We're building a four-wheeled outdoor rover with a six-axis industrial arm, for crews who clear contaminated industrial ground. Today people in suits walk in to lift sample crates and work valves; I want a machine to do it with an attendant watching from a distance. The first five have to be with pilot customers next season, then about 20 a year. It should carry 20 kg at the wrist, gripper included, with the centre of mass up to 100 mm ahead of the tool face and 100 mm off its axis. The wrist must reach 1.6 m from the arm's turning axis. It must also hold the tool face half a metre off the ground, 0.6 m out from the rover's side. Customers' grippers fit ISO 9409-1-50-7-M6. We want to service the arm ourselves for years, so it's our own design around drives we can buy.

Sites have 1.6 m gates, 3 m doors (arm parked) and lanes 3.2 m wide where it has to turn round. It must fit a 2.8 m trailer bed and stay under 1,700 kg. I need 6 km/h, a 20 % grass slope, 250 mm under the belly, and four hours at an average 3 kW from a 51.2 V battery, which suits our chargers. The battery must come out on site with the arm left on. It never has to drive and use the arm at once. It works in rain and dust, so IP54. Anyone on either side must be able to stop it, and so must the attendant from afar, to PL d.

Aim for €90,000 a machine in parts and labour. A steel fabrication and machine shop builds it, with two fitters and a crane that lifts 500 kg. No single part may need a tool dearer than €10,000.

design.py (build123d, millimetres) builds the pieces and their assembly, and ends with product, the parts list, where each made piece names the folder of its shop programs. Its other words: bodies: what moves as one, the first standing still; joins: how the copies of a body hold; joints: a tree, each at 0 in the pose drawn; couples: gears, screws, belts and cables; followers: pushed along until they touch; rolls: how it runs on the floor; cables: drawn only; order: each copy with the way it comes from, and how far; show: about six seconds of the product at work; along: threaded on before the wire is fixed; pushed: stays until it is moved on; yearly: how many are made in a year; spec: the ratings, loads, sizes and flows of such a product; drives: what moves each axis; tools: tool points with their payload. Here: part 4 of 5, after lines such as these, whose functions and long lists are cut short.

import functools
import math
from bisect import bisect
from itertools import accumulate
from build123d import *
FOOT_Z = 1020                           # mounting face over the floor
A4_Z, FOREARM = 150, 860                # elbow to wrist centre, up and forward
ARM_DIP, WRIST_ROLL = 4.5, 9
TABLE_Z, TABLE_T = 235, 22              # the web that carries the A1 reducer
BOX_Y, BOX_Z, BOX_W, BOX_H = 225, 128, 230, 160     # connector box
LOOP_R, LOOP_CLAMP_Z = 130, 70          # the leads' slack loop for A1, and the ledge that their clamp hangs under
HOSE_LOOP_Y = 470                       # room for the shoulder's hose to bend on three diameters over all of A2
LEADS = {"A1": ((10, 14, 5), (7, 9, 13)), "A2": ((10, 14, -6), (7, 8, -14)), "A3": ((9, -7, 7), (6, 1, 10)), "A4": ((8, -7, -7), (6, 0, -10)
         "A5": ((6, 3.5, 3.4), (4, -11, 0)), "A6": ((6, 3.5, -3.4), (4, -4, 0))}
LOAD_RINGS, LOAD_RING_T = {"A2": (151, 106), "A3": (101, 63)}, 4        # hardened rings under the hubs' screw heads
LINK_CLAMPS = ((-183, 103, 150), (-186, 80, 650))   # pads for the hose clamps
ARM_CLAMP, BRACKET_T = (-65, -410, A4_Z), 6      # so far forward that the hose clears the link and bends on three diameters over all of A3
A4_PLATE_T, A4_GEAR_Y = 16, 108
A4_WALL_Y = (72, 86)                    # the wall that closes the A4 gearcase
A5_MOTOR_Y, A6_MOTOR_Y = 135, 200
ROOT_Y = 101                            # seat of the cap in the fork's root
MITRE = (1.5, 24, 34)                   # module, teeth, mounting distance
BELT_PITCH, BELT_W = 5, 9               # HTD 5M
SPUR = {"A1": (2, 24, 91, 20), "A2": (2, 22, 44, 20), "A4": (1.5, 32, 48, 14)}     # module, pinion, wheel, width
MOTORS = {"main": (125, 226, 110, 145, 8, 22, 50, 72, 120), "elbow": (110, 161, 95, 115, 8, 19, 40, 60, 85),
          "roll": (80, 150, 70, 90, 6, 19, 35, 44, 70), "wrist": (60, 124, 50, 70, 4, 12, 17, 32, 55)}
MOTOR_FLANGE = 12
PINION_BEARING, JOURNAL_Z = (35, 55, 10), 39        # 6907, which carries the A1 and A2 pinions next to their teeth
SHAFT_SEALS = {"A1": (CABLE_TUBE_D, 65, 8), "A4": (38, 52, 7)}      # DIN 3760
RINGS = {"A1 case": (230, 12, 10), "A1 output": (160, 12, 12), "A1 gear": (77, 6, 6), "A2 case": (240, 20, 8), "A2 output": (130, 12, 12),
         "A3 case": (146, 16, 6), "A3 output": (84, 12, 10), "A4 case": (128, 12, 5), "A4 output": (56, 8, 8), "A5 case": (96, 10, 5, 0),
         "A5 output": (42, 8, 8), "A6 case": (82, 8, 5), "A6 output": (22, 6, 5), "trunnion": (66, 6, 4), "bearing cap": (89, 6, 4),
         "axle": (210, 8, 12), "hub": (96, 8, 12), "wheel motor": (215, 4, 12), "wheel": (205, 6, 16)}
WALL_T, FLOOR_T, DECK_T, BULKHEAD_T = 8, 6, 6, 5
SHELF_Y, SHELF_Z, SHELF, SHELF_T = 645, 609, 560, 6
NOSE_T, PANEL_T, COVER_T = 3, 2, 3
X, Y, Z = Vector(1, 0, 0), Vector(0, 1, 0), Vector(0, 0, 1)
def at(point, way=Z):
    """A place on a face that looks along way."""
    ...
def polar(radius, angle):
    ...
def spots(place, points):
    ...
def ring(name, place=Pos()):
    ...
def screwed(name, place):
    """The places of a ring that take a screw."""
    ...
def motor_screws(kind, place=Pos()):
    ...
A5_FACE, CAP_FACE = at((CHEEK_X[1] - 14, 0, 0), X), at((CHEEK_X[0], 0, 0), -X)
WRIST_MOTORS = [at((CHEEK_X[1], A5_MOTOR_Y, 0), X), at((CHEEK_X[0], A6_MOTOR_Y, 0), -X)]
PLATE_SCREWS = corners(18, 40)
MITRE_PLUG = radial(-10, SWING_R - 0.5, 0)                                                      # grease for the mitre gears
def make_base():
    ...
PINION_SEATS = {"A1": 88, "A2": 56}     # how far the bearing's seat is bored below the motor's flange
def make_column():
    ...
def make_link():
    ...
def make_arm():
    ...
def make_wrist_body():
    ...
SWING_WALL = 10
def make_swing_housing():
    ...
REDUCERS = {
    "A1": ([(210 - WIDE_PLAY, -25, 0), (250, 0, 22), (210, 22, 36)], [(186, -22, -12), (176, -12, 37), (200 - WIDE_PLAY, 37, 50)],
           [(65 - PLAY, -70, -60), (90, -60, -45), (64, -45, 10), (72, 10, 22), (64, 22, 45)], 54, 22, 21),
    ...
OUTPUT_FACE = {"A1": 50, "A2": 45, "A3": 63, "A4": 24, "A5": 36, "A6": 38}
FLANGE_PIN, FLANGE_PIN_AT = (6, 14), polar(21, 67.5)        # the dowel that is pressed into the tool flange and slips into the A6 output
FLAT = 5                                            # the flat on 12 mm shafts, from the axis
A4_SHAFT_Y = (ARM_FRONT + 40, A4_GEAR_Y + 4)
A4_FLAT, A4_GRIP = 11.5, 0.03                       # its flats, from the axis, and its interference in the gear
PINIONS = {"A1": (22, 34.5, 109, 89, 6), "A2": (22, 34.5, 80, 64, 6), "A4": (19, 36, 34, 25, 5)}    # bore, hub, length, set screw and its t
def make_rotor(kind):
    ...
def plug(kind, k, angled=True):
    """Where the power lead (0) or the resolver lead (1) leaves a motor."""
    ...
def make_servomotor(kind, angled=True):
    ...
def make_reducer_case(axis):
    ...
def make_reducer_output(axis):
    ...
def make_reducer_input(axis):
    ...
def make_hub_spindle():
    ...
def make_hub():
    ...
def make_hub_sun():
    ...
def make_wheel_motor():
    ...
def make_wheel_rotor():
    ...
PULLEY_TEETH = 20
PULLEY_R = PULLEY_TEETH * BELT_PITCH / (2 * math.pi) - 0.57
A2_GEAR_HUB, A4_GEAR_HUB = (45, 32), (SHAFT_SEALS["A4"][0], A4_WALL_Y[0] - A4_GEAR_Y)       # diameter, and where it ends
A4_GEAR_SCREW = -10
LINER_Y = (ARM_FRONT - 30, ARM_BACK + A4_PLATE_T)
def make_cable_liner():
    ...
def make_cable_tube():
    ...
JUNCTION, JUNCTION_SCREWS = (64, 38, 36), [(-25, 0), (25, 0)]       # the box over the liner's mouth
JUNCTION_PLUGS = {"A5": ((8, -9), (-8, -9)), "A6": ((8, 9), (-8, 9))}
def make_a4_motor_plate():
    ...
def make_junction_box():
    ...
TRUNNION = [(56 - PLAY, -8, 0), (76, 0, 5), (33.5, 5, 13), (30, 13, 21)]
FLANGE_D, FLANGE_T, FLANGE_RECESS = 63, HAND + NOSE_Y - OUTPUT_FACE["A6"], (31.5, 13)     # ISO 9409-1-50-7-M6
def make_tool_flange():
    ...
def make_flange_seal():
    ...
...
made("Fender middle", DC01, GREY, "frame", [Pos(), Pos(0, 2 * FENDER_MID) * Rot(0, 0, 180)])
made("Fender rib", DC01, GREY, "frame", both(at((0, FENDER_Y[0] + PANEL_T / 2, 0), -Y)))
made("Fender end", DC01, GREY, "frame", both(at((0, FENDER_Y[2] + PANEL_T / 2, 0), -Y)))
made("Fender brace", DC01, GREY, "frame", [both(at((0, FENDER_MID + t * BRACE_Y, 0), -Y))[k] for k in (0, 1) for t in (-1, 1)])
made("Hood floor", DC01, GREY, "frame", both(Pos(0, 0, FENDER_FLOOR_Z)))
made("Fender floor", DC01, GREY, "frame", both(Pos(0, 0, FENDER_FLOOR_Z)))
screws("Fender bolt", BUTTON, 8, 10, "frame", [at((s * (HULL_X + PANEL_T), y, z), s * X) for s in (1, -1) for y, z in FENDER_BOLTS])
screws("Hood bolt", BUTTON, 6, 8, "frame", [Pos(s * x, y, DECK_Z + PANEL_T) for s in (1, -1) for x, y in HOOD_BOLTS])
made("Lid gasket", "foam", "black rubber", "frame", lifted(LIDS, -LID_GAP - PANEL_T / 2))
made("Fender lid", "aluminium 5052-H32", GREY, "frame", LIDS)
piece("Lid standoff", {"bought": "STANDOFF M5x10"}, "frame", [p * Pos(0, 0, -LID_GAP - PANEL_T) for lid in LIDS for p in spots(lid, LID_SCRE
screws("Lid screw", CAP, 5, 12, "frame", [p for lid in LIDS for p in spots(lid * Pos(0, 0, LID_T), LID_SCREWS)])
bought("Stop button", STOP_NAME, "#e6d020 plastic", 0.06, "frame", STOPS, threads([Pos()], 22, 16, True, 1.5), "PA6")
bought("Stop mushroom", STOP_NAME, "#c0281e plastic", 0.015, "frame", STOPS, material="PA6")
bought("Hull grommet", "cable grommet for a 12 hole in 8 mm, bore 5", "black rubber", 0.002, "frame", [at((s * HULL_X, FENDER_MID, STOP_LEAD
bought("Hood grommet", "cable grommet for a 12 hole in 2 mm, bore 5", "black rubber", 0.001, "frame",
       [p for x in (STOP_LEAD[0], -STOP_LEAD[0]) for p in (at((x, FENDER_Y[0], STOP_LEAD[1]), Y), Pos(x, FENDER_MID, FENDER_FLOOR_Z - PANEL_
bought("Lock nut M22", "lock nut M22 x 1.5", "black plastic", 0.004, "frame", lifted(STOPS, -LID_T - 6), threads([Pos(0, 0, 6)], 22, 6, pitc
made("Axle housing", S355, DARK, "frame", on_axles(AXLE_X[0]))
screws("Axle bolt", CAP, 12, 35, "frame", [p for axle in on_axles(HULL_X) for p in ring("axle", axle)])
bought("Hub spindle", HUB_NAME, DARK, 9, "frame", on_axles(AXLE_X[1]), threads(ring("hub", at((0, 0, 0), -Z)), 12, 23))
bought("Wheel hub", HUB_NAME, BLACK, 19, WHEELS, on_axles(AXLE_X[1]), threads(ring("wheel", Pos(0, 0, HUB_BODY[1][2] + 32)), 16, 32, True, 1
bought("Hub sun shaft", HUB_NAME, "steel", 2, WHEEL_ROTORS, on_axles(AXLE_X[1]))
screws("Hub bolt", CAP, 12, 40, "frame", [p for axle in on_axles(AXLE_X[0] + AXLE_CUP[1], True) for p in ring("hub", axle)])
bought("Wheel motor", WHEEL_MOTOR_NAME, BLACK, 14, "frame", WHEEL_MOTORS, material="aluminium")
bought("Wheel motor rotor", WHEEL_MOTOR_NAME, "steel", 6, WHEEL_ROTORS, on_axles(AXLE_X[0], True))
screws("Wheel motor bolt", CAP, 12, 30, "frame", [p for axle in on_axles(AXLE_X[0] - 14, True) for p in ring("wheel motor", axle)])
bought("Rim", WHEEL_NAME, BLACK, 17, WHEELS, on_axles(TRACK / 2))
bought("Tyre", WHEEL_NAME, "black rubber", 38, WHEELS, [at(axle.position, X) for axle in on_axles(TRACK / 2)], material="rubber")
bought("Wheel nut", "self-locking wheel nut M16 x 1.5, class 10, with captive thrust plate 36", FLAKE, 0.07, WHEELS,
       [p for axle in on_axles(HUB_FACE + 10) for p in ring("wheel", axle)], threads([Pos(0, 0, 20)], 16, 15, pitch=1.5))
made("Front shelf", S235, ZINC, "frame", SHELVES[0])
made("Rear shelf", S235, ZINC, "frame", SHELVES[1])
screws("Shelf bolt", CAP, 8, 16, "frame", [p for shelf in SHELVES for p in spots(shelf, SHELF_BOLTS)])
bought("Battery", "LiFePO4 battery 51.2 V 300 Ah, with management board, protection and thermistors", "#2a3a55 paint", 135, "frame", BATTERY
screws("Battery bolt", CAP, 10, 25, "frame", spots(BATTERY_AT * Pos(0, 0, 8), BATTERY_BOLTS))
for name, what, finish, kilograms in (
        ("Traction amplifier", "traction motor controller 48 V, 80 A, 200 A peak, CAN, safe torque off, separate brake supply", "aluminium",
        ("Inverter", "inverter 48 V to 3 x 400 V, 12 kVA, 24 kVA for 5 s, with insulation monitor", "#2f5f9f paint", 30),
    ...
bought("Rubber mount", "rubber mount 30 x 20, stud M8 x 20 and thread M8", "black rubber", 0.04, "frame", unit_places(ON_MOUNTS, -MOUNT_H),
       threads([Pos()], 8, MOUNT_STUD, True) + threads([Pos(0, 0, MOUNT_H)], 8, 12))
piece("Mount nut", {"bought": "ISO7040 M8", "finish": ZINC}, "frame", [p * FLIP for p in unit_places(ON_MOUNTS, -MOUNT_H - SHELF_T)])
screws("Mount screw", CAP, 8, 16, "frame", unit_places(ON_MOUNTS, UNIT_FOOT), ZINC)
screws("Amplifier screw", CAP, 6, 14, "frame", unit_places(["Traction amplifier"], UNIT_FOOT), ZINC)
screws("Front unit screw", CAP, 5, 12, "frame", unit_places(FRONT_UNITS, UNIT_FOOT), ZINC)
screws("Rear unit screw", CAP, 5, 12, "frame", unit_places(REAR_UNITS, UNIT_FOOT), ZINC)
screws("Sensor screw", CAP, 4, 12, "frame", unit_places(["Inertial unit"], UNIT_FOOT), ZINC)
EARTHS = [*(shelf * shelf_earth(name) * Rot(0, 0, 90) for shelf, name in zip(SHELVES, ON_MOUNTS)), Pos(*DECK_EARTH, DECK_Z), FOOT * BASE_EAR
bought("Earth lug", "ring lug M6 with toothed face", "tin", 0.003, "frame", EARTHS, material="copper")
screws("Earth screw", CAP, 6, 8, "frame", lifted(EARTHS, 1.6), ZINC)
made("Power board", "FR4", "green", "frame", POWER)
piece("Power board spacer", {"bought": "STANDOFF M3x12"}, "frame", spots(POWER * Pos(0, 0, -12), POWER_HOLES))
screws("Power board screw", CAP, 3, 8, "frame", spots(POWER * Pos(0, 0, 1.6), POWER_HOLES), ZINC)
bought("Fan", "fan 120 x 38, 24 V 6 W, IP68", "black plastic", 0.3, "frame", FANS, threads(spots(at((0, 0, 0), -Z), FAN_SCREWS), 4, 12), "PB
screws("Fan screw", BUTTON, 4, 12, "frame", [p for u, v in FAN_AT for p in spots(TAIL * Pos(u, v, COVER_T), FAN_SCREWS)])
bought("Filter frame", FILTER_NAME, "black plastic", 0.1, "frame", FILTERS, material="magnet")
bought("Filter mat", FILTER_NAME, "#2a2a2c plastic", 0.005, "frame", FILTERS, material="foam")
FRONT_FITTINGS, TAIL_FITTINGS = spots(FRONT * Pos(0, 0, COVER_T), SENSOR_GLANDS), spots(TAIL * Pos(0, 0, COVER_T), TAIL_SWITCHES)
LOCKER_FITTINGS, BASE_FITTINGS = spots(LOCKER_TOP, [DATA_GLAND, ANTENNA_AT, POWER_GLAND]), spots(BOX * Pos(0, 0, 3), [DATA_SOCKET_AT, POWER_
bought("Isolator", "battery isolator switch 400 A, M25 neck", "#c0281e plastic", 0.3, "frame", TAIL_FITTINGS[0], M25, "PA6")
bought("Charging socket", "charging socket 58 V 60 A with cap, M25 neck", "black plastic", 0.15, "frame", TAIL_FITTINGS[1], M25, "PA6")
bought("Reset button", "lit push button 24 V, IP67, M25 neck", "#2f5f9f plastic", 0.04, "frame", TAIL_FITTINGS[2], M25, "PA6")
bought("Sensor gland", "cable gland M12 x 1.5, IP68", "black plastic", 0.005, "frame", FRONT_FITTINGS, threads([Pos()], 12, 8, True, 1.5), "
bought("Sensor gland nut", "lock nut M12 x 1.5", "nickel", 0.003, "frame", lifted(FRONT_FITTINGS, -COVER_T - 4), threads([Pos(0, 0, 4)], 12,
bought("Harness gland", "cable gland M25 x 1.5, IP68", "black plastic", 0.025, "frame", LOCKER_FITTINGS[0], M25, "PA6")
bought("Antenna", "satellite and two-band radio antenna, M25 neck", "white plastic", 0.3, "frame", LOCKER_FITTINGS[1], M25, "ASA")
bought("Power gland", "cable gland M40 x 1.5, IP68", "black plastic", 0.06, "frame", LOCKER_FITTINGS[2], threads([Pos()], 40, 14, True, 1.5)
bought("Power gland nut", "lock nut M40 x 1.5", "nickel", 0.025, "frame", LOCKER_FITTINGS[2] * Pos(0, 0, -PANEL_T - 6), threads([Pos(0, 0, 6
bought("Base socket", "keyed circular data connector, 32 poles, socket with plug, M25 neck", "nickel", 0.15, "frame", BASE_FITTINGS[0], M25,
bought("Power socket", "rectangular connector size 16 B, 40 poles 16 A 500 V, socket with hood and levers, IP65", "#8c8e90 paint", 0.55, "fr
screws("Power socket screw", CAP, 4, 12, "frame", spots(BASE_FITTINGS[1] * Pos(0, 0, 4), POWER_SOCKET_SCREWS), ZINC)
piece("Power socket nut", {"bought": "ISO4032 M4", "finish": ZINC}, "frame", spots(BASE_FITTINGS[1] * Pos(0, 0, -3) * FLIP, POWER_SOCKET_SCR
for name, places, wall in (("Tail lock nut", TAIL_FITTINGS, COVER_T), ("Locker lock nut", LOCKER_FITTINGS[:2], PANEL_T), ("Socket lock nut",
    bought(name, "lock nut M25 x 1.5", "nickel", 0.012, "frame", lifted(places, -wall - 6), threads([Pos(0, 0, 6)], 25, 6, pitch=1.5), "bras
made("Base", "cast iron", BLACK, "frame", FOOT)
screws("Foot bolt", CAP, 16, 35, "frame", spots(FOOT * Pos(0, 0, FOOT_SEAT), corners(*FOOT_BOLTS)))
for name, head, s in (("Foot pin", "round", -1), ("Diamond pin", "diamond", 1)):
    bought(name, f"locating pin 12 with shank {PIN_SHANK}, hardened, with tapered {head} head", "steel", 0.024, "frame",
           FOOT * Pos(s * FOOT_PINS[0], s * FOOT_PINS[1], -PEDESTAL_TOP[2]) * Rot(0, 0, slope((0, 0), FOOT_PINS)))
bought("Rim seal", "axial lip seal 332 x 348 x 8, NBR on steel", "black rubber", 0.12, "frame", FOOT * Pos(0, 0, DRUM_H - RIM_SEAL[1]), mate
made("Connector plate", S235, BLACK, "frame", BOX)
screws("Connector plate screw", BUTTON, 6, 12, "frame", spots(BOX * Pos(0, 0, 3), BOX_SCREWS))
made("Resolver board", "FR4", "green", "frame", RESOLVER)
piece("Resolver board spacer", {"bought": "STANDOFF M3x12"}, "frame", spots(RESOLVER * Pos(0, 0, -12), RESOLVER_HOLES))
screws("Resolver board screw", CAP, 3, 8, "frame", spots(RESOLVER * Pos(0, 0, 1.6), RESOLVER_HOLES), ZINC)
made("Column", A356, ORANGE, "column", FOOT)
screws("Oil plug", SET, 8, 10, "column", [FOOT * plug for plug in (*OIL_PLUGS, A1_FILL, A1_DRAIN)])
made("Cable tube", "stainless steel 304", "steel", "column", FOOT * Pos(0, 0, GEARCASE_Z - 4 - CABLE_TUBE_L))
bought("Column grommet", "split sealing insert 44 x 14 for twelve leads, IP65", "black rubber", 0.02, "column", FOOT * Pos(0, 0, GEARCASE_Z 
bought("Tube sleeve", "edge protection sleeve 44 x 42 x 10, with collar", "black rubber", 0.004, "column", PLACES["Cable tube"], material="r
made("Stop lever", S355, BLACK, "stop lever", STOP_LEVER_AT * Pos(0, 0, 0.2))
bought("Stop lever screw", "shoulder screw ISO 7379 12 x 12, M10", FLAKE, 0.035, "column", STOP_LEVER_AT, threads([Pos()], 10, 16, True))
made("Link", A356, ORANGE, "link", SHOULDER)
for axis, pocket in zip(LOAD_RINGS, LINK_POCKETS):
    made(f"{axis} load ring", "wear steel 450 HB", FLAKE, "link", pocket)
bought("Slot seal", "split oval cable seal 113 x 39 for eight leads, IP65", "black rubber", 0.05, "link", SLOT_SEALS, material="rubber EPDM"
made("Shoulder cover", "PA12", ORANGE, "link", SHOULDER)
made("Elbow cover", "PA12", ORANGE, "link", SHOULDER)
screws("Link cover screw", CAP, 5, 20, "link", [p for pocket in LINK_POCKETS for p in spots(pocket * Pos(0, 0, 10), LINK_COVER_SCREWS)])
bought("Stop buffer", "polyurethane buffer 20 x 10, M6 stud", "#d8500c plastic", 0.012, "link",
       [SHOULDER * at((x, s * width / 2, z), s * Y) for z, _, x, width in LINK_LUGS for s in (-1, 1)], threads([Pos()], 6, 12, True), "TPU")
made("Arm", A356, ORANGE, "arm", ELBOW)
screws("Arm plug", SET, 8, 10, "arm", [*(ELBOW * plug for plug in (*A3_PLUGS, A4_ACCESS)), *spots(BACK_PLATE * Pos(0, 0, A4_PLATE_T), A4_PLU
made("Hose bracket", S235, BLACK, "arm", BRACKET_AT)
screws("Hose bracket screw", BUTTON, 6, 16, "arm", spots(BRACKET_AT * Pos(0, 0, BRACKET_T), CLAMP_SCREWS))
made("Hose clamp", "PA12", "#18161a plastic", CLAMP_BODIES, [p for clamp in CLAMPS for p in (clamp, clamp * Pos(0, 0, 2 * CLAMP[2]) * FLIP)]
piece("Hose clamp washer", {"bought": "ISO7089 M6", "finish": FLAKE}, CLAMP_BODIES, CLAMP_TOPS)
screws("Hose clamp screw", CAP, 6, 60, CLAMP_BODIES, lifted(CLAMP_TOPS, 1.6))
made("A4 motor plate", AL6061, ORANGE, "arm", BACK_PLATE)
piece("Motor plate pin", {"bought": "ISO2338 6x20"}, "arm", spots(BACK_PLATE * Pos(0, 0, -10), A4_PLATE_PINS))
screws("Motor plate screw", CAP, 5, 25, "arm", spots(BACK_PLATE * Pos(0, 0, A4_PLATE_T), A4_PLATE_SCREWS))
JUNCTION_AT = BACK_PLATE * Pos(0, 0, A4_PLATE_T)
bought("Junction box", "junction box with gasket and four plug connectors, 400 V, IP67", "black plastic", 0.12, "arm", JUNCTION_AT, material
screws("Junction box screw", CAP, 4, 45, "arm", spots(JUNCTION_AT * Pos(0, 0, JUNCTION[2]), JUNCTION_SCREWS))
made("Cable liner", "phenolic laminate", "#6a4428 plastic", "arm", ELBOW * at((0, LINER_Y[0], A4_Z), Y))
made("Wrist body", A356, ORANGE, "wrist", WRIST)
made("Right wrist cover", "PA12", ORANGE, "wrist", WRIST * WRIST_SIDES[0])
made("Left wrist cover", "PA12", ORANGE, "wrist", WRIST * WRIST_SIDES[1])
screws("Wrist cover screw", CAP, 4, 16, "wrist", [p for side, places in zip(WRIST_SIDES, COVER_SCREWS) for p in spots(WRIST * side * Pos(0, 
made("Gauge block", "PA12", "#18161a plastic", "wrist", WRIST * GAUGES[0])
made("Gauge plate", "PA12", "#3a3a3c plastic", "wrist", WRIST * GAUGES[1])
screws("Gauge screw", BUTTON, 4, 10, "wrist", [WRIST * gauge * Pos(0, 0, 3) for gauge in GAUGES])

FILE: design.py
made("Swing housing", A356, ORANGE, "hand", WRIST)
screws("Grease plug", SET, 8, 10, "hand", WRIST * MITRE_PLUG)
made("Tool flange", "steel C45", "steel", "flange", TOOL_FLANGE)
piece("Flange pin", {"bought": "ISO2338 6x14"}, "flange", TOOL_FLANGE * Pos(*FLANGE_PIN_AT, -FLANGE_PIN[1] / 2))
bought("Flange seal", "V-ring 63 x 78 x 7, FKM", "black rubber", 0.012, "flange", TOOL_FLANGE, material="rubber FKM")
bought("Flange cap", "core plug 31.5", "steel", 0.008, "flange", TOOL_FLANGE * Pos(0, 0, FLANGE_T - 7.5))

# ---------------------------------------------------------------- the arm's drives
# axis: the reducer, its finish and ratio, kilograms of case, output and input, the bodies of case and output, lengths of their screws, and the grip of the output's
GEARING = {"A1": ("hollow cycloidal reducer 36.75:1, 980 N m, with angular contact bearings and lip seals", BLACK, 36.75, (8, 10, 1.4), ("column", "frame"), (40, 40), TABLE_T),
           "A2": ("cycloidal reducer 81:1, 1600 N m, with angular contact bearings and lip seal", BLACK, 81, (9, 12.5, 0.5), ("column", "link"), (40, 50), 25 + LOAD_RING_T),
           "A3": ("cycloidal reducer 126:1, 500 N m, with angular contact bearings and lip seal", BLACK, 126, (3.6, 4, 0.5), ("arm", "link"), (45, 40), 20 + LOAD_RING_T),
           "A4": ("hollow strain wave reducer size 32, 50:1, with crossed roller bearing and lip seal", ORANGE, 50, (1.7, 1.9, 0.4), ("arm", "wrist"), (25, 30), 14),
           "A5": ("strain wave reducer size 25, 80:1, with crossed roller bearing and lip seal", ORANGE, 80, (0.8, 0.6, 0.1), ("wrist", "hand"), (20, 20), SWING_WALL),
           "A6": ("strain wave reducer size 20, 50:1, with crossed roller bearing and lip seal", ORANGE, 50, (0.75, 0.25, 0.1), ("hand", "flange"), (20, 12), 5)}
SERVOS = {"main": ("AC servomotor 400 V 3 kW, 9.5 N m, 5000 rpm, with resolver and 24 V holding brake 12 N m", 9.5, 3.8),
          "elbow": ("AC servomotor 400 V 1.5 kW, 4.8 N m, 5000 rpm, with resolver and 24 V holding brake 6 N m", 5.4, 2),
          "roll": ("AC servomotor 400 V 750 W, 2.4 N m, 6000 rpm, with resolver and 24 V holding brake 3.2 N m", 2.5, 0.9),
          "wrist": ("AC servomotor 400 V 400 W, 1.3 N m, 6000 rpm, with resolver and 24 V holding brake 1.5 N m", 1.2, 0.4)}
SERVO_OF = {"A1": ("main", "column"), "A2": ("main", "column"), "A3": ("elbow", "arm"), "A4": ("roll", "arm"), "A5": ("wrist", "wrist"), "A6": ("wrist", "wrist")}
INPUT_THREADS = {"A1": threads(ring("A1 gear", at((0, 0, REDUCERS["A1"][2][0][2]), -Z)), 6, 12),
                 "A4": threads([at((0, 19, REDUCERS["A4"][2][0][1] + 10), Y)], 5, 19 - A4_FLAT)}

for axis, (what, finish, _, masses, (case_body, output_body), lengths, grip) in GEARING.items():
    seat_z, depth = REDUCERS[axis][4:]
    kind, carrier = SERVO_OF[axis]
    output = A4_OUTPUT if axis == "A4" else UNIT[axis] * (Rot(0, 0, ARM_DIP) if axis == "A3" else Pos())
    bought(f"{axis} reducer case", what, finish, masses[0], case_body, UNIT[axis])
    bought(f"{axis} reducer output", what, finish, masses[1], output_body, output, threads(ring(f"{axis} output", Pos(0, 0, OUTPUT_FACE[axis])), RINGS[f"{axis} output"][2], depth))
    bought(f"{axis} reducer input", what, "steel", masses[2], f"{axis} rotor" if axis == "A3" else f"{axis} input", INPUT[axis], INPUT_THREADS.get(axis, ()))
    screws(f"{axis} case screw", CAP, RINGS[f"{axis} case"][2], lengths[0], case_body, ring(f"{axis} case", UNIT[axis] * Pos(0, 0, seat_z) * (FLIP if seat_z < 0 else Pos())),
           ORANGE if axis == "A6" else FLAKE)
    screws(f"{axis} output screw", CAP, RINGS[f"{axis} output"][2], lengths[1], output_body, screwed(f"{axis} output", output * Pos(0, 0, OUTPUT_FACE[axis] + grip)))
    bought(f"{axis} motor", SERVOS[kind][0], BLACK, SERVOS[kind][1], carrier, MOTOR[axis], threads(motor_screws(kind, at((0, 0, 0), -Z)), 4, MOTOR_FLANGE) if kind == "wrist" else (), "aluminium")
    bought(f"{axis} rotor", SERVOS[kind][0], "steel", SERVOS[kind][2], f"{axis} rotor", ROTOR[axis])
    if kind == "wrist":
        screws(f"{axis} motor screw", BUTTON, 4, 10, carrier, motor_screws(kind, MOTOR[axis] * FLIP * Pos(0, 0, 3)))
    else:
        screws(f"{axis} motor screw", CAP, MOTORS[kind][4], 25, carrier, motor_screws(kind, MOTOR[axis] * Pos(0, 0, MOTOR_FLANGE)))
for axis, (bore, _, _, screw_z, thread) in PINIONS.items():
    made(f"{axis} pinion", CRMO, "steel", f"{axis} rotor", PINION[axis])
    made(f"{axis} gear", CRMO, "steel", f"{axis} input", GEAR[axis])
    screws(f"{axis} pinion screw", SET, thread, 6, f"{axis} rotor", PINION[axis] * at((0, bore / 2 - 0.01 + 6, screw_z), Y))
JOURNALS = [PINION[axis] * Pos(0, 0, JOURNAL_Z) for axis in PINION_SEATS]
bought("Pinion bearing inner", "sealed ball bearing 6907, 35 x 55 x 10", "steel", 0.03, [f"{axis} rotor" for axis in PINION_SEATS], JOURNALS)
bought("Pinion bearing outer", "sealed ball bearing 6907, 35 x 55 x 10", "steel", 0.045, "column", JOURNALS)
for axis, body, place in (("A1", "A1 input", GEAR["A1"] * Pos(0, 0, 11)), ("A4", "arm", ELBOW * at((0, A4_WALL_Y[1] - 8, A4_Z), Y))):
    bought(f"{axis} shaft seal", "shaft seal DIN 3760 A {} x {} x {}, NBR on steel".format(*SHAFT_SEALS[axis]), "black rubber", 0.02, body, place, material="rubber NBR")
screws("A1 gear screw", CAP, 6, 30, "A1 input", ring("A1 gear", GEAR["A1"] * Pos(0, 0, SPUR["A1"][3])))
screws("A2 gear screw", SET, 6, 8, "A2 input", GEAR["A2"] * at((0, 12.49 + 8, A2_GEAR_HUB[1] - 6), Y))
made("A4 shaft", S355, "steel", "A4 input", GEAR["A4"] * Pos(0, 0, A4_SHAFT_Y[0] - A4_GEAR_Y))
screws("A4 shaft screw", SET, 5, 6, "A4 input", [GEAR["A4"] * at((0, -A4_FLAT - 6, z), -Y) for z in (A4_SHAFT_Y[0] + 10 - A4_GEAR_Y, A4_GEAR_SCREW)])
bought("A4 bearing outer", "sealed ball bearing 6805, 25 x 37 x 7", "steel", 0.014, "arm", BACK_PLATE)
bought("A4 bearing inner", "sealed ball bearing 6805, 25 x 37 x 7", "steel", 0.008, "A4 input", BACK_PLATE)
made("Wrist motor plate", S235, ZINC, "wrist", [WRIST * motor for motor in WRIST_MOTORS])
screws("Belt tension screw", BUTTON, 4, 10, "wrist", [p for motor in WRIST_MOTORS for p in spots(WRIST * motor * Pos(0, 0, 3), PLATE_SCREWS)])
PULLEY_BODIES = ["A5 rotor", "A6 rotor", "cross shaft", "A5 input"]
bought("Pulley 20", f"toothed pulley HTD 5M, {PULLEY_TEETH} teeth, bore 12 with flat", "aluminium", 0.024, PULLEY_BODIES, PULLEYS, threads([at((PULLEY_R, 0, 6), X)], 4, PULLEY_R - FLAT), "aluminium")
screws("Pulley screw", SET, 4, 6, PULLEY_BODIES, [p * at((FLAT + 6, 0, 6), X) for p in PULLEYS])
for axis, distance, pulley in (("A5", A5_MOTOR_Y, PULLEYS[0]), ("A6", A6_MOTOR_Y, PULLEYS[1])):
    length = 2 * distance + PULLEY_TEETH * BELT_PITCH
    bought(f"{axis} belt", f"toothed belt HTD 5M, {length} x {BELT_W}", "black rubber", length / 25000, "wrist", pulley * Rot(0, 0, 180), material="rubber")
bought("Mitre gear", "mitre gear module 1.5, 24 teeth, hardened, bore 12 with flat", "steel", 0.07, ["A6 input", "cross shaft"], MITRES, threads([at((11, 0, MITRE[2] - 6), X)], 4, 11 - FLAT))
screws("Mitre gear screw", SET, 4, 6, ["A6 input", "cross shaft"], [p * at((FLAT + 6, 0, MITRE[2] - 6), X) for p in MITRES])
made("Cross shaft", CRMO, "steel", "cross shaft", CROSS)
made("Trunnion", "steel C45", "steel", "hand", TRUNNION_AT)
screws("Trunnion screw", CAP, 4, 12, "hand", ring("trunnion", TRUNNION_AT * Pos(0, 0, 5)))
piece("Cross bearing outer", {"bought": "BEARING 6801"}, "hand", CROSS_BEARINGS)
piece("Cross bearing inner", {"bought": "BEARING 6801"}, "cross shaft", CROSS_BEARINGS)
bought("A5 bearing inner", "sealed ball bearing 6806, 30 x 42 x 7", "steel", 0.01, "hand", TRUNNION_AT * Pos(0, 0, TRUNNION[-1][1]))
bought("A5 bearing outer", "sealed ball bearing 6806, 30 x 42 x 7", "steel", 0.016, "wrist", TRUNNION_AT * Pos(0, 0, TRUNNION[-1][1]))
made("Bearing cap", AL6061, "aluminium", "wrist", WRIST * CAP_FACE)
screws("Bearing cap screw", BUTTON, 4, 10, "wrist", ring("bearing cap", WRIST * CAP_FACE * Pos(0, 0, 3)))
bought("Root cap", "sealing cap 72 x 8, NBR on steel", "black rubber", 0.03, "wrist", WRIST * at((0, ROOT_Y, 0), -Y), material="rubber NBR")


def copies(name, shape=None):
    """A piece at all its places; a screw is drawn from its standard's name."""
    if shape is None:
        standard, size = PIECES[name]["bought"].split(" M")
        shape = make_screw(standard, *map(int, size.split("x")))
    return [place * shape for place in PLACES[name]]


# ================================================================ cables
def on(body, place, *points):
    return [(body, (place * Pos(*point)).position) for point in points]


def hull(*points):
    return on("frame", Pos(), *points)


def beside(path, offset):
    """The same way, for a cable that begins at an offset in a bundle."""
    ways, out = [(b - a).normalized() for (_, a), (_, b) in zip(path, path[1:])], []
    for (body, point), before, after in zip(path, [ways[0], *ways], [*ways, ways[-1]]):
        mitre = (before + after).normalized()
        out.append((body, point + offset - before * (offset.dot(mitre) / before.dot(mitre))))
        offset -= mitre * (2 * offset.dot(mitre))
    return out


def cable(d, path, finish="black rubber", in_hose=()):
    """A cable along straight runs, bent at a little over three diameters where the runs leave room. in_hose: the corners at which it follows a hose."""
    runs = [b - a for (_, a), (_, b) in zip(path, path[1:])]
    ways = [run.normalized() for run in runs]
    wanted = [0, *(3.4 * (HOSE_D if k in in_hose else d) * math.tan(math.radians(a.get_angle(b) / 2)) for k, (a, b) in enumerate(zip(ways, ways[1:]), 1)), 0]
    room = [min(1, 0.98 * run.length / (a + b + 1e-9)) for run, a, b in zip(runs, wanted, wanted[1:])]
    through = [(*path[0], ways[0])]
    for k, (body, point) in enumerate(path[1:-1]):
        reach = wanted[k + 1] * min(room[k:k + 2])
        through += [(body, point - ways[k] * reach, ways[k]), (body, point + ways[k + 1] * reach, ways[k + 1])][reach < 0.5:]
    return {"d": d, "finish": finish, "through": [[body, [round(v, 2) for v in point], [round(v, 4) for v in way]] for body, point, way in [*through, (*path[-1], ways[-1])]]}


def stud(name, k, copy=0):
    return (UNIT_AT[name][copy] * Pos(*terminals(name)[k])).position


def socket(name):
    return (POWER * Pos(*POWER_PLUGS[name], 1.6)).position


def rise(point, z):
    return hull(point, (point.X, point.Y, z))


def hop(a, b, z):
    """From one upright terminal over to another."""
    return rise(a, z) + rise(b, z)[::-1]


def duct(start, end, x, z):
    """Joins two runs along the hull's side, through the windows of the bulkheads; a run that lies higher slopes down to it."""
    a, b = start[-1][1], end[-1][1]
    way = math.copysign(1, b.Y - a.Y)
    legs = [[(x, p.Y, p.Z), *([(x, p.Y + s * way * 90, z)] if abs(p.Z - z) > 1 else [])] for p, s in ((a, 1), (b, -1))]
    return start + hull(*legs[0], *legs[1][::-1]) + end[::-1]


def amplifier(k, terminal):
    """Counted toward the motor: signal, plus, minus, brake and encoder, and the three phases."""
    return stud("Traction amplifier", terminal if AXLES[k][1] > 0 else 6 - terminal, k)


def to_amplifier(k, terminal, start, x):
    """Down the side, under the shelf's edge and round to an amplifier's terminal."""
    end, s, (_, top) = amplifier(k, terminal), AXLES[k][0], start[-1]
    y = math.copysign(max(abs(end.Y), 414), end.Y)
    return start + hull((s * x, top.Y, top.Z), (s * x, y, top.Z), (s * x, y, SHELF_Z - 40), (s * 215, end.Y, SHELF_Z - 40), (s * 215, end.Y, end.Z), end)


def motor_lead(k, terminal):
    start, box = amplifier(k, terminal), (WHEEL_MOTORS[k] * Pos(112, 0, 211 - 14 * (terminal - 3))).position
    return hull(start, (box.X, start.Y, start.Z), (box.X, box.Y - AXLES[k][1] * 40, box.Z - 20), box - Z * 20)


def stop_lead(k):
    s, button = (1, -1)[k], (STOPS[k] * Pos(0, 0, -44)).position
    (x, high, low), end = STOP_LEAD, stud("Safety controller", 4 - k)
    return (rise(button, high) + hull((s * x, -700, high), (s * x, FENDER_MID, high), (s * x, FENDER_MID, low), (s * 335, FENDER_MID, low), (s * 322, -200, 788), (s * 322, -300, 788),
                                      (s * 322, -340, 850), (s * 240, -400, 845), (s * 240, end.Y, 845)) + rise(end, 845)[::-1])


def from_nose(start, gland, end, z):
    """Through a gland of the front panel, and up between the panel and the shelf."""
    x, _, low = FRONT_FITTINGS[gland].position
    return start + hull((x, -1075, low), (x, -965, low), (x, -965, z)) + rise(end, z)[::-1]


POLES = [(BATTERY_AT * Pos(*pole)).position for pole in BATTERY_POLES]
ISOLATOR, CHARGER, RESET = [(fitting * Pos(0, 0, -depth)).position for fitting, depth in zip(TAIL_FITTINGS, (40, 40, 36))]
PLUS, MINUS = ([stud(name, k) for k in range(7)] for name in ("Fuse block", "Busbar"))
FUSE_IN, FUSE_OUT = (stud("Main fuse", k) for k in (0, 1))
BRANCH = [stud("Branch fuses", k) for k in range(4)]
TAGS = [(lug * Pos(13, 0, 1.6)).position for lug in EARTHS]
RED, EARTH = "#a8241c plastic", "#9ab820 plastic"
POWER_CABLES = [
    cable(18, rise(POLES[0], 690) + hull((-280, 240, 690), (-280, 800, 690), (-280, FUSE_IN.Y, 722)) + rise(FUSE_IN, 722)[::-1], RED),
    cable(18, rise(FUSE_OUT, 735) + hull((0, 965, 735), (0, ISOLATOR.Y, ISOLATOR.Z), ISOLATOR - X * 12), RED),
    cable(18, hull(ISOLATOR + X * 12, ISOLATOR + X * 115, (215, 955, 820)) + rise(stud("Contactor", 0), 820)[::-1], RED),
    cable(18, hop(stud("Contactor", 2), stud("Contactor", 0, 1), 748), RED),
    cable(18, hop(stud("Contactor", 2, 1), PLUS[0], 748), RED),
    cable(18, rise(POLES[1], 780) + hull((POLES[1].X, MINUS[4].Y, 780)) + rise(MINUS[4], 780)[::-1]),
    cable(8, hull(CHARGER + X * 5, CHARGER + Vector(5, -32, 0), (CHARGER.X + 5, CHARGER.Y - 32, 695)) + rise(BRANCH[3], 695)[::-1], RED),
    cable(8, hop(BRANCH[2], FUSE_OUT, 695), RED), cable(5, hop(stud("Contactor", 0), BRANCH[1], 712), RED),
    cable(8, hull(CHARGER - X * 5, CHARGER + Vector(-5, -42, 0), (0, CHARGER.Y - 42, 690)) + rise(MINUS[0], 690)[::-1]),
    *(cable(9, to_amplifier(k, 1 + pole, rise(bar[n], z), x + 12 * pole), finish)
      for k, (n, z, x) in enumerate(((2, 784, 277), (5, 738, 276), (1, 764, 323), (6, 728, 322))) for pole, (bar, finish) in enumerate(((PLUS, RED), (MINUS, "black rubber")))),
    *(cable(11, motor_lead(k, phase), "#e07818 plastic") for k in range(4) for phase in (4, 5, 6)),
    cable(16, duct(rise(stud("Inverter", 2), 860), rise(PLUS[3], 794), 300, 794), RED), cable(16, duct(rise(stud("Inverter", 0), 860), rise(MINUS[3], 794), -302, 794)),
    cable(10, rise(stud("Inverter", 1), 853) + hull((0, -380, 853), (120, -330, 722), (304, -330, 722), (304, 420, 722), (277, 470, 830), (277, 470, 930))
          + rise(stud("Arm controller", 5), 930)[::-1], "#e07818 plastic"),
    cable(5, duct(rise(stud("Converter", 0), 720), rise(BRANCH[0], 720), -314, 720), RED), cable(5, duct(rise(stud("Converter", 1), 735), rise(MINUS[0], 735), -314, 735)),
    cable(7, hop(stud("Converter", 2), socket("Converter"), 705)),
    *(cable(5, hop((UNIT_AT[name][0] * earth_stud(name)).position, tag, 675), EARTH) for name, tag in zip(ON_MOUNTS, TAGS)),
    cable(8, hull(TAGS[3], (TAGS[3].X, TAGS[2].Y, TAGS[3].Z), TAGS[2]), EARTH)]

SIGNAL_CABLES = [
    cable(7, hop(socket("Computer"), stud("Computer", 6), 738)), cable(7, hop(socket("Safety controller"), stud("Safety controller", 7), 760)), *(cable(8, motor_lead(k, 3)) for k in range(4)),
    *(cable(6, to_amplifier(k, 0, rise(socket(f"Amplifier {k + 1}"), z), x)) for k, (x, z) in enumerate(((326, 756), (305, 660), (306, 778), (303, 692)))),
    *(cable(4, duct(rise(socket(f"Fan {k + 1}"), z), hull(FANS[k].position + Vector(0, -38, 58), FANS[k].position + Vector(0, -56, 58), (FANS[k].position.X, 940, z)), x, z))
      for k, (x, z) in enumerate(((285, 764), (-296, 752)))),
    *(cable(5, stop_lead(k)) for k in range(2)), cable(5, hop(stud("Radio stop", 0), stud("Safety controller", 6), 775)),
    cable(4, duct(rise(stud("Safety controller", 5), 774), hull(RESET, RESET - Y * 40, (RESET.X, RESET.Y - 40, 774)), -322, 774)),
    cable(6, rise(socket("Arm controller"), 746) + hull((330, socket("Arm controller").Y, 746), (330, 330, 746), (330, 360, 840), (255, 400, 840), (255, 400, 915), (-25, 480, 915))
          + rise(stud("Arm controller", 2), 915)[::-1]),
    *(cable(4, duct(rise(stud("Safety controller", k), z), rise(coil, z) + hull((coil.X, 760, z)), x, z))
      for k, (x, z) in enumerate(((-316, 740), (-315, 748))) for coil in [stud("Contactor", 1, k)]),
    *(cable(6, rise(start, z) + hull((x, start.Y, z), (x, 420, z), (x, 440, 835), (-255, y, 840), (-255, y, 920 + 10 * k)) + rise(stud("Arm controller", k), 920 + 10 * k)[::-1])
      for k, (start, x, y, z) in enumerate(((stud("Safety controller", 2), -268, 500, 765), (stud("Computer", 0), -326, 480, 764)))),
    cable(5, rise(POLES[2], 700) + hull((POLES[2].X, -705, 700), (stud("Computer", 1).X, -705, 716)) + rise(stud("Computer", 1), 716)[::-1]),
    cable(5, hop(stud("Inertial unit", 0), stud("Computer", 5), 725)),
    cable(5, from_nose(on("frame", BEZEL_AT, (0, 0, CAMERA_BACK), (0, 0, -60)), 0, stud("Computer", 4), 750)),
    *(cable(4, from_nose(on("frame", LIDAR, (x, -16, -PANEL_T - 37), (x, -16, -66)) + hull((x, -1070, 790)), gland, end, z))
      for gland, x, z, end in ((1, -6, 765, stud("Computer", 3)), (2, 6, 762, socket("Lidar")))),
    *(cable(4, rise((LOCKER_FITTINGS[1] * Pos(s * 4, 0, -14)).position, 900) + hull((s * 255, 825, 900), (s * 255, 825, z), (x, 700, z), (x, end.Y, z)) + rise(end, z)[::-1])
      for s, x, z, end in ((-1, -282, 792, stud("Computer", 2)), (1, 276, 776, stud("Radio stop", 1)))),
    # from the controller, through the locker's glands, to the arm's two sockets
    cable(11, rise(stud("Arm controller", 3), 944) + hull((*DATA_GLAND, 944), (*DATA_GLAND, FOOT_Z + BOX_Z)) + on("frame", BASE_FITTINGS[0], (0, 0, 110), (0, 0, 56))),
    cable(24, rise(stud("Arm controller", 4), FOOT_Z + BOX_Z) + on("frame", BASE_FITTINGS[1], (0, 0, 170), (0, 0, 106)), "#e07818 plastic")]

# the arm's hoses, and the way of its leads from the base to the elbow
HOSE_AT = [clamp * Pos(0, 0, CLAMP[2]) for clamp in CLAMPS]
ARM_HOSE_Z = ARM_CLAMP[2] - BRACKET_DROP - CLAMP[2]
LOWER_HOSE = (on("column", HOSE_AT[0], (0, -14, 0), (0, 96, 0)) + on("column", FOOT, (-248, HOSE_LOOP_Y, 372), (-200, HOSE_LOOP_Y, 700)) + on("link", SHOULDER, (-183, 128, -70))
              + on("link", SHOULDER, (LINK_CLAMPS[0][0], LINK_CLAMPS[0][1] + CLAMP[2], LINK_CLAMPS[0][2] + 14)))
UPPER_HOSE = (on("link", SHOULDER, (LINK_CLAMPS[1][0], LINK_CLAMPS[1][1] + CLAMP[2], LINK_CLAMPS[1][2] - 14), (-186, 105, 782), (-266, 70, 850))
              + on("arm", ELBOW, (-268, ARM_CLAMP[1] + 30, ARM_HOSE_Z)) + on("arm", HOSE_AT[3], (0, 90, 0), (0, -14, 0)))
BASE_HOSE = on("frame", HOSE_AT[4], (0, 25, 0), (0, -25, 0))
# From the sealing insert the leads hang down the tube and lie in a slack loop round the base to their clamp, so that 1.05 m of torsion cable takes A1's 185 degrees
LOOP = [(50, 170, 100), (95, 100, 70), *((LOOP_R, angle, LOOP_CLAMP_Z - CLAMP[2]) for angle in (45, 0, -45, -90, -135))]     # radius, angle, height
IN_BASE = (on("column", FOOT, (0, 0, 300)) + on("frame", FOOT, (0, 0, 200), (0, 0, 130), *((*polar(r, angle), z) for r, angle, z in LOOP))
           + on("frame", HOSE_AT[4], (0, 50, 0), (0, -50, 0)) + on("frame", FOOT, (-95, 100, 100)))
ON_COLUMN = on("column", FOOT, (0, 0, 300), (0, 0, 452), (-70, 10, 452), (-99, 57, 430)) + on("column", HOSE_AT[0], (0, -30, 0), (0, 0, 0)) + LOWER_HOSE[1:3]
INTO_LINK = on("link", SLOT_SEALS[0], (0, 0, 0), (0, 0, -49)) + LOWER_HOSE[:2:-1]
UP_LINK = (on("link", SLOT_SEALS[0], (0, 0, 0), (0, 0, 79)) + on("link", SLOT_SEALS[1], (0, 0, -68), (0, 0, 58)) + UPPER_HOSE
           + on("arm", ELBOW, (-72, ARM_CLAMP[1], ARM_HOSE_Z), (-25, ARM_CLAMP[1], 52)))
IN_LINER = {"A5": ((0, 3.2), (4.4, 0)), "A6": ((0, -3.2), (-4.4, 0))}


def arm_lead(number, axis, k):
    d, u, v = LEADS[axis][k]
    start = on("frame", RESOLVER, (*RESOLVER_PLUGS[number], 1.6), (*RESOLVER_PLUGS[number], 50)) if k else on("frame", BASE_FITTINGS[1], *((0, 12 * number - 30, z) for z in (-20, -105)))
    path = start + beside(IN_BASE, Vector(u, v))[:0:-1]
    kind, body = SERVO_OF[axis]
    if body == "column":
        end = plug(kind, k, axis == "A1")
        tail = on(body, FOOT, (u, v, 300), (u, v, 440 + 12 * k), (140, v - 2 * (axis == "A1"), 440 + 12 * k))
        tail += on(body, MOTOR[axis] * end, (0, 0, 100 + 45 * k), (0, 0, 0)) if axis == "A1" else on(body, FOOT, (140, v - 16, 362 - 8 * k)) + on(body, MOTOR[axis] * end, (0, 0, 38 - 10 * k), (0, 0, 0))
        return cable(d, path + tail)
    if axis == "A3":
        tail = on(body, ELBOW, (40 + 30 * k, ARM_CLAMP[1] + 10, 50), (60 + 30 * k, -150, 50)) + on(body, MOTOR[axis] * plug(kind, k), (0, 0, 32), (0, 0, 0))
    elif axis == "A4":
        tail = on(body, ELBOW, (76, ARM_CLAMP[1] - 10 * k, 52), (76, -130, 118 + 12 * k), (72, 90, 118 + 12 * k)) + on(body, MOTOR[axis] * plug(kind, k), (0, 0, 30), (0, 0, 0))
    else:
        a, b = JUNCTION_PLUGS[axis][k]
        tail = on("arm", ELBOW, (84 + a, ARM_CLAMP[1] - 20 + b, 52), (78 + a, ARM_CLAMP[1] + 40, A4_Z - b))
        tail += on("arm", JUNCTION_AT, (76 + a, b, 90 + a), (a, b, 90 + a), (a, b, JUNCTION[2] + 16))
    in_slot = X * u + Z * v
    trunk = beside(ON_COLUMN, Vector(u, v)) + beside(INTO_LINK, in_slot)[:0:-1] + beside(UP_LINK, in_slot)[1:]
    nodes = enumerate(ON_COLUMN + INTO_LINK[:0:-1] + UP_LINK[1:], len(path))
    return cable(d, path + trunk + tail, in_hose=[n for n, node in nodes if node in LOWER_HOSE[1:-1] + UPPER_HOSE[1:-1]])


def wrist_lead(axis, k):
    """Loose torsion cores from the junction box through the liner, and over or under the motors to a plug on the back of one."""
    (a, b), end = IN_LINER[axis][k], MOTOR[axis] * plug("wrist", k)
    x, y, _ = (WRIST.inverse() * end).position
    z, lane = math.copysign(34.5, A6_MOTOR_Y - 20 - y), math.copysign(4, x) * (2 * k - 1)
    return cable(LEADS[axis][k][0], on("arm", JUNCTION_AT, (a, -b, JUNCTION[2] - 4)) + on("arm", ELBOW, (a, LINER_Y[0] + 4, A4_Z + b))
                 + on("wrist", WRIST, (a, 290, b), (lane, 252, z), (lane, y, z), (x, y, z)) + on("wrist", end, (0, 0, 0)))


ARM_CABLES = [*(cable(HOSE_D, hose) for hose in (LOWER_HOSE, UPPER_HOSE, BASE_HOSE)), *(arm_lead(number, axis, k) for number, axis in enumerate(LEADS) for k in (0, 1)),
              *(wrist_lead(axis, k) for axis in IN_LINER for k in (0, 1)),
              cable(9, on("frame", BASE_FITTINGS[0], (0, 0, -24), (0, 0, -75)) + on("frame", RESOLVER, (*RESOLVER_OUTLET, 63), (*RESOLVER_OUTLET, 1.6)))]


if __name__ == "__main__":
    assembly = Compound(children=[
        *copies("Floor", make_floor()),  # Floor
        *copies("Hull side", make_hull_side()),  # Hull side
        *copies("Hull end", make_hull_end()),  # Hull end
        *copies("Bulkhead", make_bulkhead()),  # Bulkhead
        *copies("Axle doubler", make_axle_doubler()),  # Axle doubler
        *copies("Axle web", make_axle_web()),  # Axle web
        *copies("Crossmember", make_crossmember()),  # Crossmember
        *copies("Shelf rail", make_shelf_rail()),  # Shelf rail
        *copies("Battery rail", make_battery_rail()),  # Battery rail
        *copies("Deck", make_deck()),  # Deck
        *copies("Pedestal foot", make_pedestal_foot()),  # Pedestal foot
        *copies("Pedestal rib", make_pedestal_rib()),  # Pedestal rib
        *copies("Pedestal web", make_pedestal_web()),  # Pedestal web
        *copies("Gusset", make_gusset()),  # Gusset
        *copies("Pedestal top", make_pedestal_top()),  # Pedestal top
        *copies("Pedestal bolt, thread lock", make_screw(BUTTON, 12, 40)),  # Pedestal bolt, thread lock
        *copies("Corner plate", make_corner_plate()),  # Corner plate
        *copies("Corner bolt, thread lock"),  # Corner bolt, thread lock
        *copies("Bulkhead grommet", make_bulkhead_grommet()),  # Bulkhead grommet
        *copies("Deck gasket", make_gasket(DECK_COVER, DECK_WINDOW, DECK_COVER_SCREWS)),  # Deck gasket
        *copies("Locker gasket", make_gasket(LOCKER_FOOT, LOCKER_WINDOW, LOCKER_BOLTS)),  # Locker gasket
        *copies("Window gasket", make_gasket(COVER, WINDOW, WINDOW_SCREWS)),  # Window gasket
        *copies("Gasket spacer", make_gasket_spacer()),  # Gasket spacer
        *copies("Front panel", make_end_panel(SENSOR_GLANDS, 12.3)),  # Front panel
        *copies("Tail panel", make_end_panel(TAIL_SWITCHES, 25.3, FAN_SCREWS)),  # Tail panel
        *copies("Battery door", make_cover(COVER, WINDOW_SCREWS)),  # Battery door
        *copies("Deck cover", make_cover(DECK_COVER, DECK_COVER_SCREWS)),  # Deck cover
        *copies("Cover screw, thread lock"),  # Cover screw, thread lock
        *copies("Locker", make_locker()),  # Locker
        *copies("Locker screw, thread lock"),  # Locker screw, thread lock
        *copies("Nose", make_nose()),  # Nose
        *copies("Nose cheek right", make_nose_cheek()),  # Nose cheek right
        *copies("Nose cheek left", make_nose_cheek(-1)),  # Nose cheek left
        *copies("Nose bolt, thread lock"),  # Nose bolt, thread lock
        *copies("Hatch", make_hatch()),  # Hatch
        *copies("Hatch nut", make_clinch_nut(6)),  # Hatch nut
        *copies("Hatch screw, thread lock"),  # Hatch screw, thread lock
        *copies("Nose nut", make_clinch_nut(5)),  # Nose nut
        *copies("Camera bezel", make_bezel()),  # Camera bezel
        *copies("Bezel screw, thread lock"),  # Bezel screw, thread lock
        *copies("Depth camera", make_camera()),  # Depth camera
        *copies("Camera screw, thread lock"),  # Camera screw, thread lock
        *copies("Lidar bracket", make_lidar_bracket()),  # Lidar bracket
        *copies("Lidar", make_lidar()),  # Lidar
        *copies("Lidar window", make_lidar_dome()),  # Lidar window
        *copies("Lidar screw, thread lock"),  # Lidar screw, thread lock
        *copies("Bracket screw, thread lock"),  # Bracket screw, thread lock
        *copies("Fender cap right", make_fender_cap()),  # Fender cap right
        *copies("Fender hood right", make_hood()),  # Fender hood right
        *copies("Fender tail right", make_fender_tail()),  # Fender tail right
        *copies("Fender cap left", make_fender_cap(-1)),  # Fender cap left
        *copies("Fender hood left", make_hood(-1)),  # Fender hood left
        *copies("Fender tail left", make_fender_tail(-1)),  # Fender tail left
        *copies("Fender middle", make_fender_middle()),  # Fender middle
        *copies("Fender rib", make_fender_rib()),  # Fender rib
        *copies("Fender end", make_fender_end()),  # Fender end
        *copies("Fender brace", make_fender_brace()),  # Fender brace
        *copies("Hood floor", make_hood_floor()),  # Hood floor
        *copies("Fender floor", make_fender_floor()),  # Fender floor
        *copies("Fender bolt, thread lock"),  # Fender bolt, thread lock
        *copies("Hood bolt, thread lock"),  # Hood bolt, thread lock
        *copies("Lid gasket", make_lid_gasket()),  # Lid gasket
        *copies("Fender lid", make_lid()),  # Fender lid
        *copies("Lid standoff", make_standoff(5, 10)),  # Lid standoff
        *copies("Lid screw, thread lock"),  # Lid screw, thread lock
        *copies("Stop button", make_stop_button()),  # Stop button
        *copies("Stop mushroom", make_stop_mushroom()),  # Stop mushroom
        *copies("Hull grommet", make_grommet(WALL_T)),  # Hull grommet
        *copies("Hood grommet", make_grommet(PANEL_T)),  # Hood grommet
        *copies("Lock nut M22", make_nut(22, 27, 6)),  # Lock nut M22
        *copies("Axle housing", make_axle_housing()),  # Axle housing
        *copies("Axle bolt, thread lock"),  # Axle bolt, thread lock
        *copies("Hub spindle", make_hub_spindle()),  # Hub spindle
        *copies("Wheel hub", make_hub()),  # Wheel hub
        *copies("Hub sun shaft", make_hub_sun()),  # Hub sun shaft
        *copies("Hub bolt, thread lock"),  # Hub bolt, thread lock
        *copies("Wheel motor", make_wheel_motor()),  # Wheel motor
        *copies("Wheel motor rotor", make_wheel_rotor()),  # Wheel motor rotor
        *copies("Wheel motor bolt, thread lock"),  # Wheel motor bolt, thread lock
        *copies("Rim", make_rim()),  # Rim
        *copies("Tyre", make_tyre()),  # Tyre
        *copies("Wheel nut", make_wheel_nut()),  # Wheel nut
        *copies("Front shelf", make_shelf(FRONT_SHELF)),  # Front shelf
        *copies("Rear shelf", make_shelf(REAR_SHELF)),  # Rear shelf
        *copies("Shelf bolt, thread lock"),  # Shelf bolt, thread lock
        *copies("Battery", make_battery()),  # Battery
        *copies("Battery bolt, thread lock"),  # Battery bolt, thread lock
        *copies("Traction amplifier", make_unit("Traction amplifier")),  # Traction amplifier
        *copies("Inverter", make_unit("Inverter")),  # Inverter
        *copies("Arm controller", make_unit("Arm controller")),  # Arm controller
        *copies("Computer", make_unit("Computer")),  # Computer
        *copies("Safety controller", make_unit("Safety controller")),  # Safety controller
        *copies("Radio stop", make_unit("Radio stop")),  # Radio stop
        *copies("Converter", make_unit("Converter")),  # Converter
        *copies("Inertial unit", make_unit("Inertial unit")),  # Inertial unit
        *copies("Contactor", make_unit("Contactor")),  # Contactor
        *copies("Main fuse", make_unit("Main fuse")),  # Main fuse
        *copies("Branch fuses", make_unit("Branch fuses")),  # Branch fuses
        *copies("Fuse block", make_unit("Fuse block")),  # Fuse block
        *copies("Busbar", make_unit("Busbar")),  # Busbar
        *copies("Rubber mount", make_rubber_mount()),  # Rubber mount
        *copies("Mount nut", make_lock_nut()),  # Mount nut
        *copies("Mount screw, thread lock"),  # Mount screw, thread lock
        *copies("Amplifier screw, thread lock"),  # Amplifier screw, thread lock
        *copies("Front unit screw, thread lock"),  # Front unit screw, thread lock
        *copies("Rear unit screw, thread lock"),  # Rear unit screw, thread lock
        *copies("Sensor screw, thread lock"),  # Sensor screw, thread lock
        *copies("Earth lug", make_earth_lug()),  # Earth lug
        *copies("Earth screw, thread lock"),  # Earth screw, thread lock
        *copies("Power board", make_power_board()),  # Power board
        *copies("Power board spacer", make_standoff(3, 12)),  # Power board spacer
        *copies("Power board screw, thread lock"),  # Power board screw, thread lock
        *copies("Fan", make_fan()),  # Fan
        *copies("Fan screw, thread lock"),  # Fan screw, thread lock
        *copies("Filter frame", make_filter_frame()),  # Filter frame
        *copies("Filter mat", make_filter_mat()),  # Filter mat
        *copies("Isolator", make_isolator()),  # Isolator
        *copies("Charging socket", make_charging_socket()),  # Charging socket
        *copies("Reset button", make_reset_button()),  # Reset button
        *copies("Sensor gland", make_gland(12, 8, 5.2)),  # Sensor gland
        *copies("Sensor gland nut", make_nut(12, 15, 4)),  # Sensor gland nut
        *copies("Harness gland", make_gland(25, 14, 11.2)),  # Harness gland
        *copies("Antenna", make_antenna()),  # Antenna
        *copies("Power gland", make_gland(40, 14, 24.2)),  # Power gland
        *copies("Power gland nut", make_nut(40, 46, 6)),  # Power gland nut
        *copies("Base socket", make_base_socket()),  # Base socket
        *copies("Power socket", make_power_socket()),  # Power socket
        *copies("Power socket screw, thread lock"),  # Power socket screw, thread lock
        *copies("Power socket nut", make_nut(4, 7, 3.2)),  # Power socket nut
        *copies("Tail lock nut", make_nut(25, 30, 6)),  # Tail lock nut
        *copies("Locker lock nut", make_nut(25, 30, 6)),  # Locker lock nut
        *copies("Socket lock nut", make_nut(25, 30, 6)),  # Socket lock nut
        *copies("Base", make_base()),  # Base
        *copies("Foot bolt, thread lock"),  # Foot bolt, thread lock
        *copies("Foot pin", make_foot_pin(False)),  # Foot pin
        *copies("Diamond pin", make_foot_pin(True)),  # Diamond pin
        *copies("Rim seal", make_rim_seal()),  # Rim seal
        *copies("Connector plate", make_connector_plate()),  # Connector plate
        *copies("Connector plate screw, thread lock"),  # Connector plate screw, thread lock
        *copies("Resolver board", make_resolver_board()),  # Resolver board
        *copies("Resolver board spacer", make_standoff(3, 12)),  # Resolver board spacer
        *copies("Resolver board screw, thread lock"),  # Resolver board screw, thread lock
        *copies("Column", make_column()),  # Column
        *copies("Oil plug, thread lock"),  # Oil plug, thread lock
        *copies("Cable tube", make_cable_tube()),  # Cable tube
        *copies("Column grommet", make_column_grommet()),  # Column grommet
        *copies("Tube sleeve", make_tube_sleeve()),  # Tube sleeve
        *copies("Stop lever", make_stop_lever()),  # Stop lever
        *copies("Stop lever screw", make_shoulder_screw()),  # Stop lever screw
        *copies("Link", make_link()),  # Link
        *copies("A2 load ring", make_load_ring("A2")),  # A2 load ring
        *copies("A3 load ring", make_load_ring("A3")),  # A3 load ring
        *copies("Slot seal", make_slot_seal()),  # Slot seal
        *copies("Shoulder cover", make_link_cover(0)),  # Shoulder cover
        *copies("Elbow cover", make_link_cover(1)),  # Elbow cover
        *copies("Link cover screw, thread lock"),  # Link cover screw, thread lock
        *copies("Stop buffer", make_stop_buffer()),  # Stop buffer
        *copies("Arm", make_arm()),  # Arm
        *copies("Arm plug, thread lock"),  # Arm plug, thread lock
        *copies("Hose bracket", make_hose_bracket()),  # Hose bracket
        *copies("Hose bracket screw, thread lock"),  # Hose bracket screw, thread lock
        *copies("Hose clamp", make_hose_clamp()),  # Hose clamp
        *copies("Hose clamp washer", make_washer()),  # Hose clamp washer
        *copies("Hose clamp screw, thread lock"),  # Hose clamp screw, thread lock
        *copies("A4 motor plate", make_a4_motor_plate()),  # A4 motor plate
        *copies("Motor plate pin", make_dowel(6, 20)),  # Motor plate pin
        *copies("Motor plate screw, thread lock"),  # Motor plate screw, thread lock
        *copies("Junction box", make_junction_box()),  # Junction box
        *copies("Junction box screw, thread lock"),  # Junction box screw, thread lock
        *copies("Cable liner", make_cable_liner()),  # Cable liner
        *copies("Wrist body", make_wrist_body()),  # Wrist body
        *copies("Right wrist cover", make_wrist_cover(0)),  # Right wrist cover
        *copies("Left wrist cover", make_wrist_cover(1)),  # Left wrist cover
        *copies("Wrist cover screw, thread lock"),  # Wrist cover screw, thread lock
        *copies("Gauge block", make_gauge(GAUGE_H[0])),  # Gauge block
        *copies("Gauge plate", make_gauge(GAUGE_H[1])),  # Gauge plate
        *copies("Gauge screw, thread lock"),  # Gauge screw, thread lock
        *copies("Swing housing", make_swing_housing()),  # Swing housing
        *copies("Grease plug, thread lock"),  # Grease plug, thread lock
        *copies("Tool flange", make_tool_flange()),  # Tool flange
        *copies("Flange pin", make_dowel(*FLANGE_PIN)),  # Flange pin
        *copies("Flange seal", make_flange_seal()),  # Flange seal
        *copies("Flange cap", make_flange_cap()),  # Flange cap
        *copies("A1 reducer case", make_reducer_case("A1")),  # A1 reducer case
        *copies("A1 reducer output", make_reducer_output("A1")),  # A1 reducer output
        *copies("A1 reducer input", make_reducer_input("A1")),  # A1 reducer input
        *copies("A1 case screw, thread lock"),  # A1 case screw, thread lock
        *copies("A1 output screw, thread lock"),  # A1 output screw, thread lock
        *copies("A1 motor", make_servomotor("main")),  # A1 motor
        *copies("A1 rotor", make_rotor("main")),  # A1 rotor
        *copies("A1 motor screw, thread lock"),  # A1 motor screw, thread lock
        *copies("A2 reducer case", make_reducer_case("A2")),  # A2 reducer case
        *copies("A2 reducer output", make_reducer_output("A2")),  # A2 reducer output
        *copies("A2 reducer input", make_reducer_input("A2")),  # A2 reducer input
        *copies("A2 case screw, thread lock"),  # A2 case screw, thread lock
        *copies("A2 output screw, thread lock"),  # A2 output screw, thread lock
        *copies("A2 motor", make_servomotor("main", False)),  # A2 motor
        *copies("A2 rotor", make_rotor("main")),  # A2 rotor
        *copies("A2 motor screw, thread lock"),  # A2 motor screw, thread lock
        *copies("A3 reducer case", make_reducer_case("A3")),  # A3 reducer case
        *copies("A3 reducer output", make_reducer_output("A3")),  # A3 reducer output
        *copies("A3 reducer input", make_reducer_input("A3")),  # A3 reducer input
        *copies("A3 case screw, thread lock"),  # A3 case screw, thread lock
        *copies("A3 output screw, thread lock"),  # A3 output screw, thread lock
        *copies("A3 motor", make_servomotor("elbow")),  # A3 motor
        *copies("A3 rotor", make_rotor("elbow")),  # A3 rotor
        *copies("A3 motor screw, thread lock"),  # A3 motor screw, thread lock
        *copies("A4 reducer case", make_reducer_case("A4")),  # A4 reducer case
        *copies("A4 reducer output", make_reducer_output("A4")),  # A4 reducer output
        *copies("A4 reducer input", make_reducer_input("A4")),  # A4 reducer input
        *copies("A4 case screw, thread lock"),  # A4 case screw, thread lock
        *copies("A4 output screw, thread lock"),  # A4 output screw, thread lock
        *copies("A4 motor", make_servomotor("roll")),  # A4 motor
        *copies("A4 rotor", make_rotor("roll")),  # A4 rotor
        *copies("A4 motor screw, thread lock"),  # A4 motor screw, thread lock
        *copies("A5 reducer case", make_reducer_case("A5")),  # A5 reducer case
        *copies("A5 reducer output", make_reducer_output("A5")),  # A5 reducer output
        *copies("A5 reducer input", make_reducer_input("A5")),  # A5 reducer input
        *copies("A5 case screw, thread lock"),  # A5 case screw, thread lock
        *copies("A5 output screw, thread lock"),  # A5 output screw, thread lock
        *copies("A5 motor", make_servomotor("wrist")),  # A5 motor
        *copies("A5 rotor", make_rotor("wrist")),  # A5 rotor
        *copies("A5 motor screw, thread lock"),  # A5 motor screw, thread lock
        *copies("A6 reducer case", make_reducer_case("A6")),  # A6 reducer case
        *copies("A6 reducer output", make_reducer_output("A6")),  # A6 reducer output
        *copies("A6 reducer input", make_reducer_input("A6")),  # A6 reducer input
        *copies("A6 case screw, thread lock"),  # A6 case screw, thread lock
        *copies("A6 output screw, thread lock"),  # A6 output screw, thread lock
        *copies("A6 motor", make_servomotor("wrist")),  # A6 motor
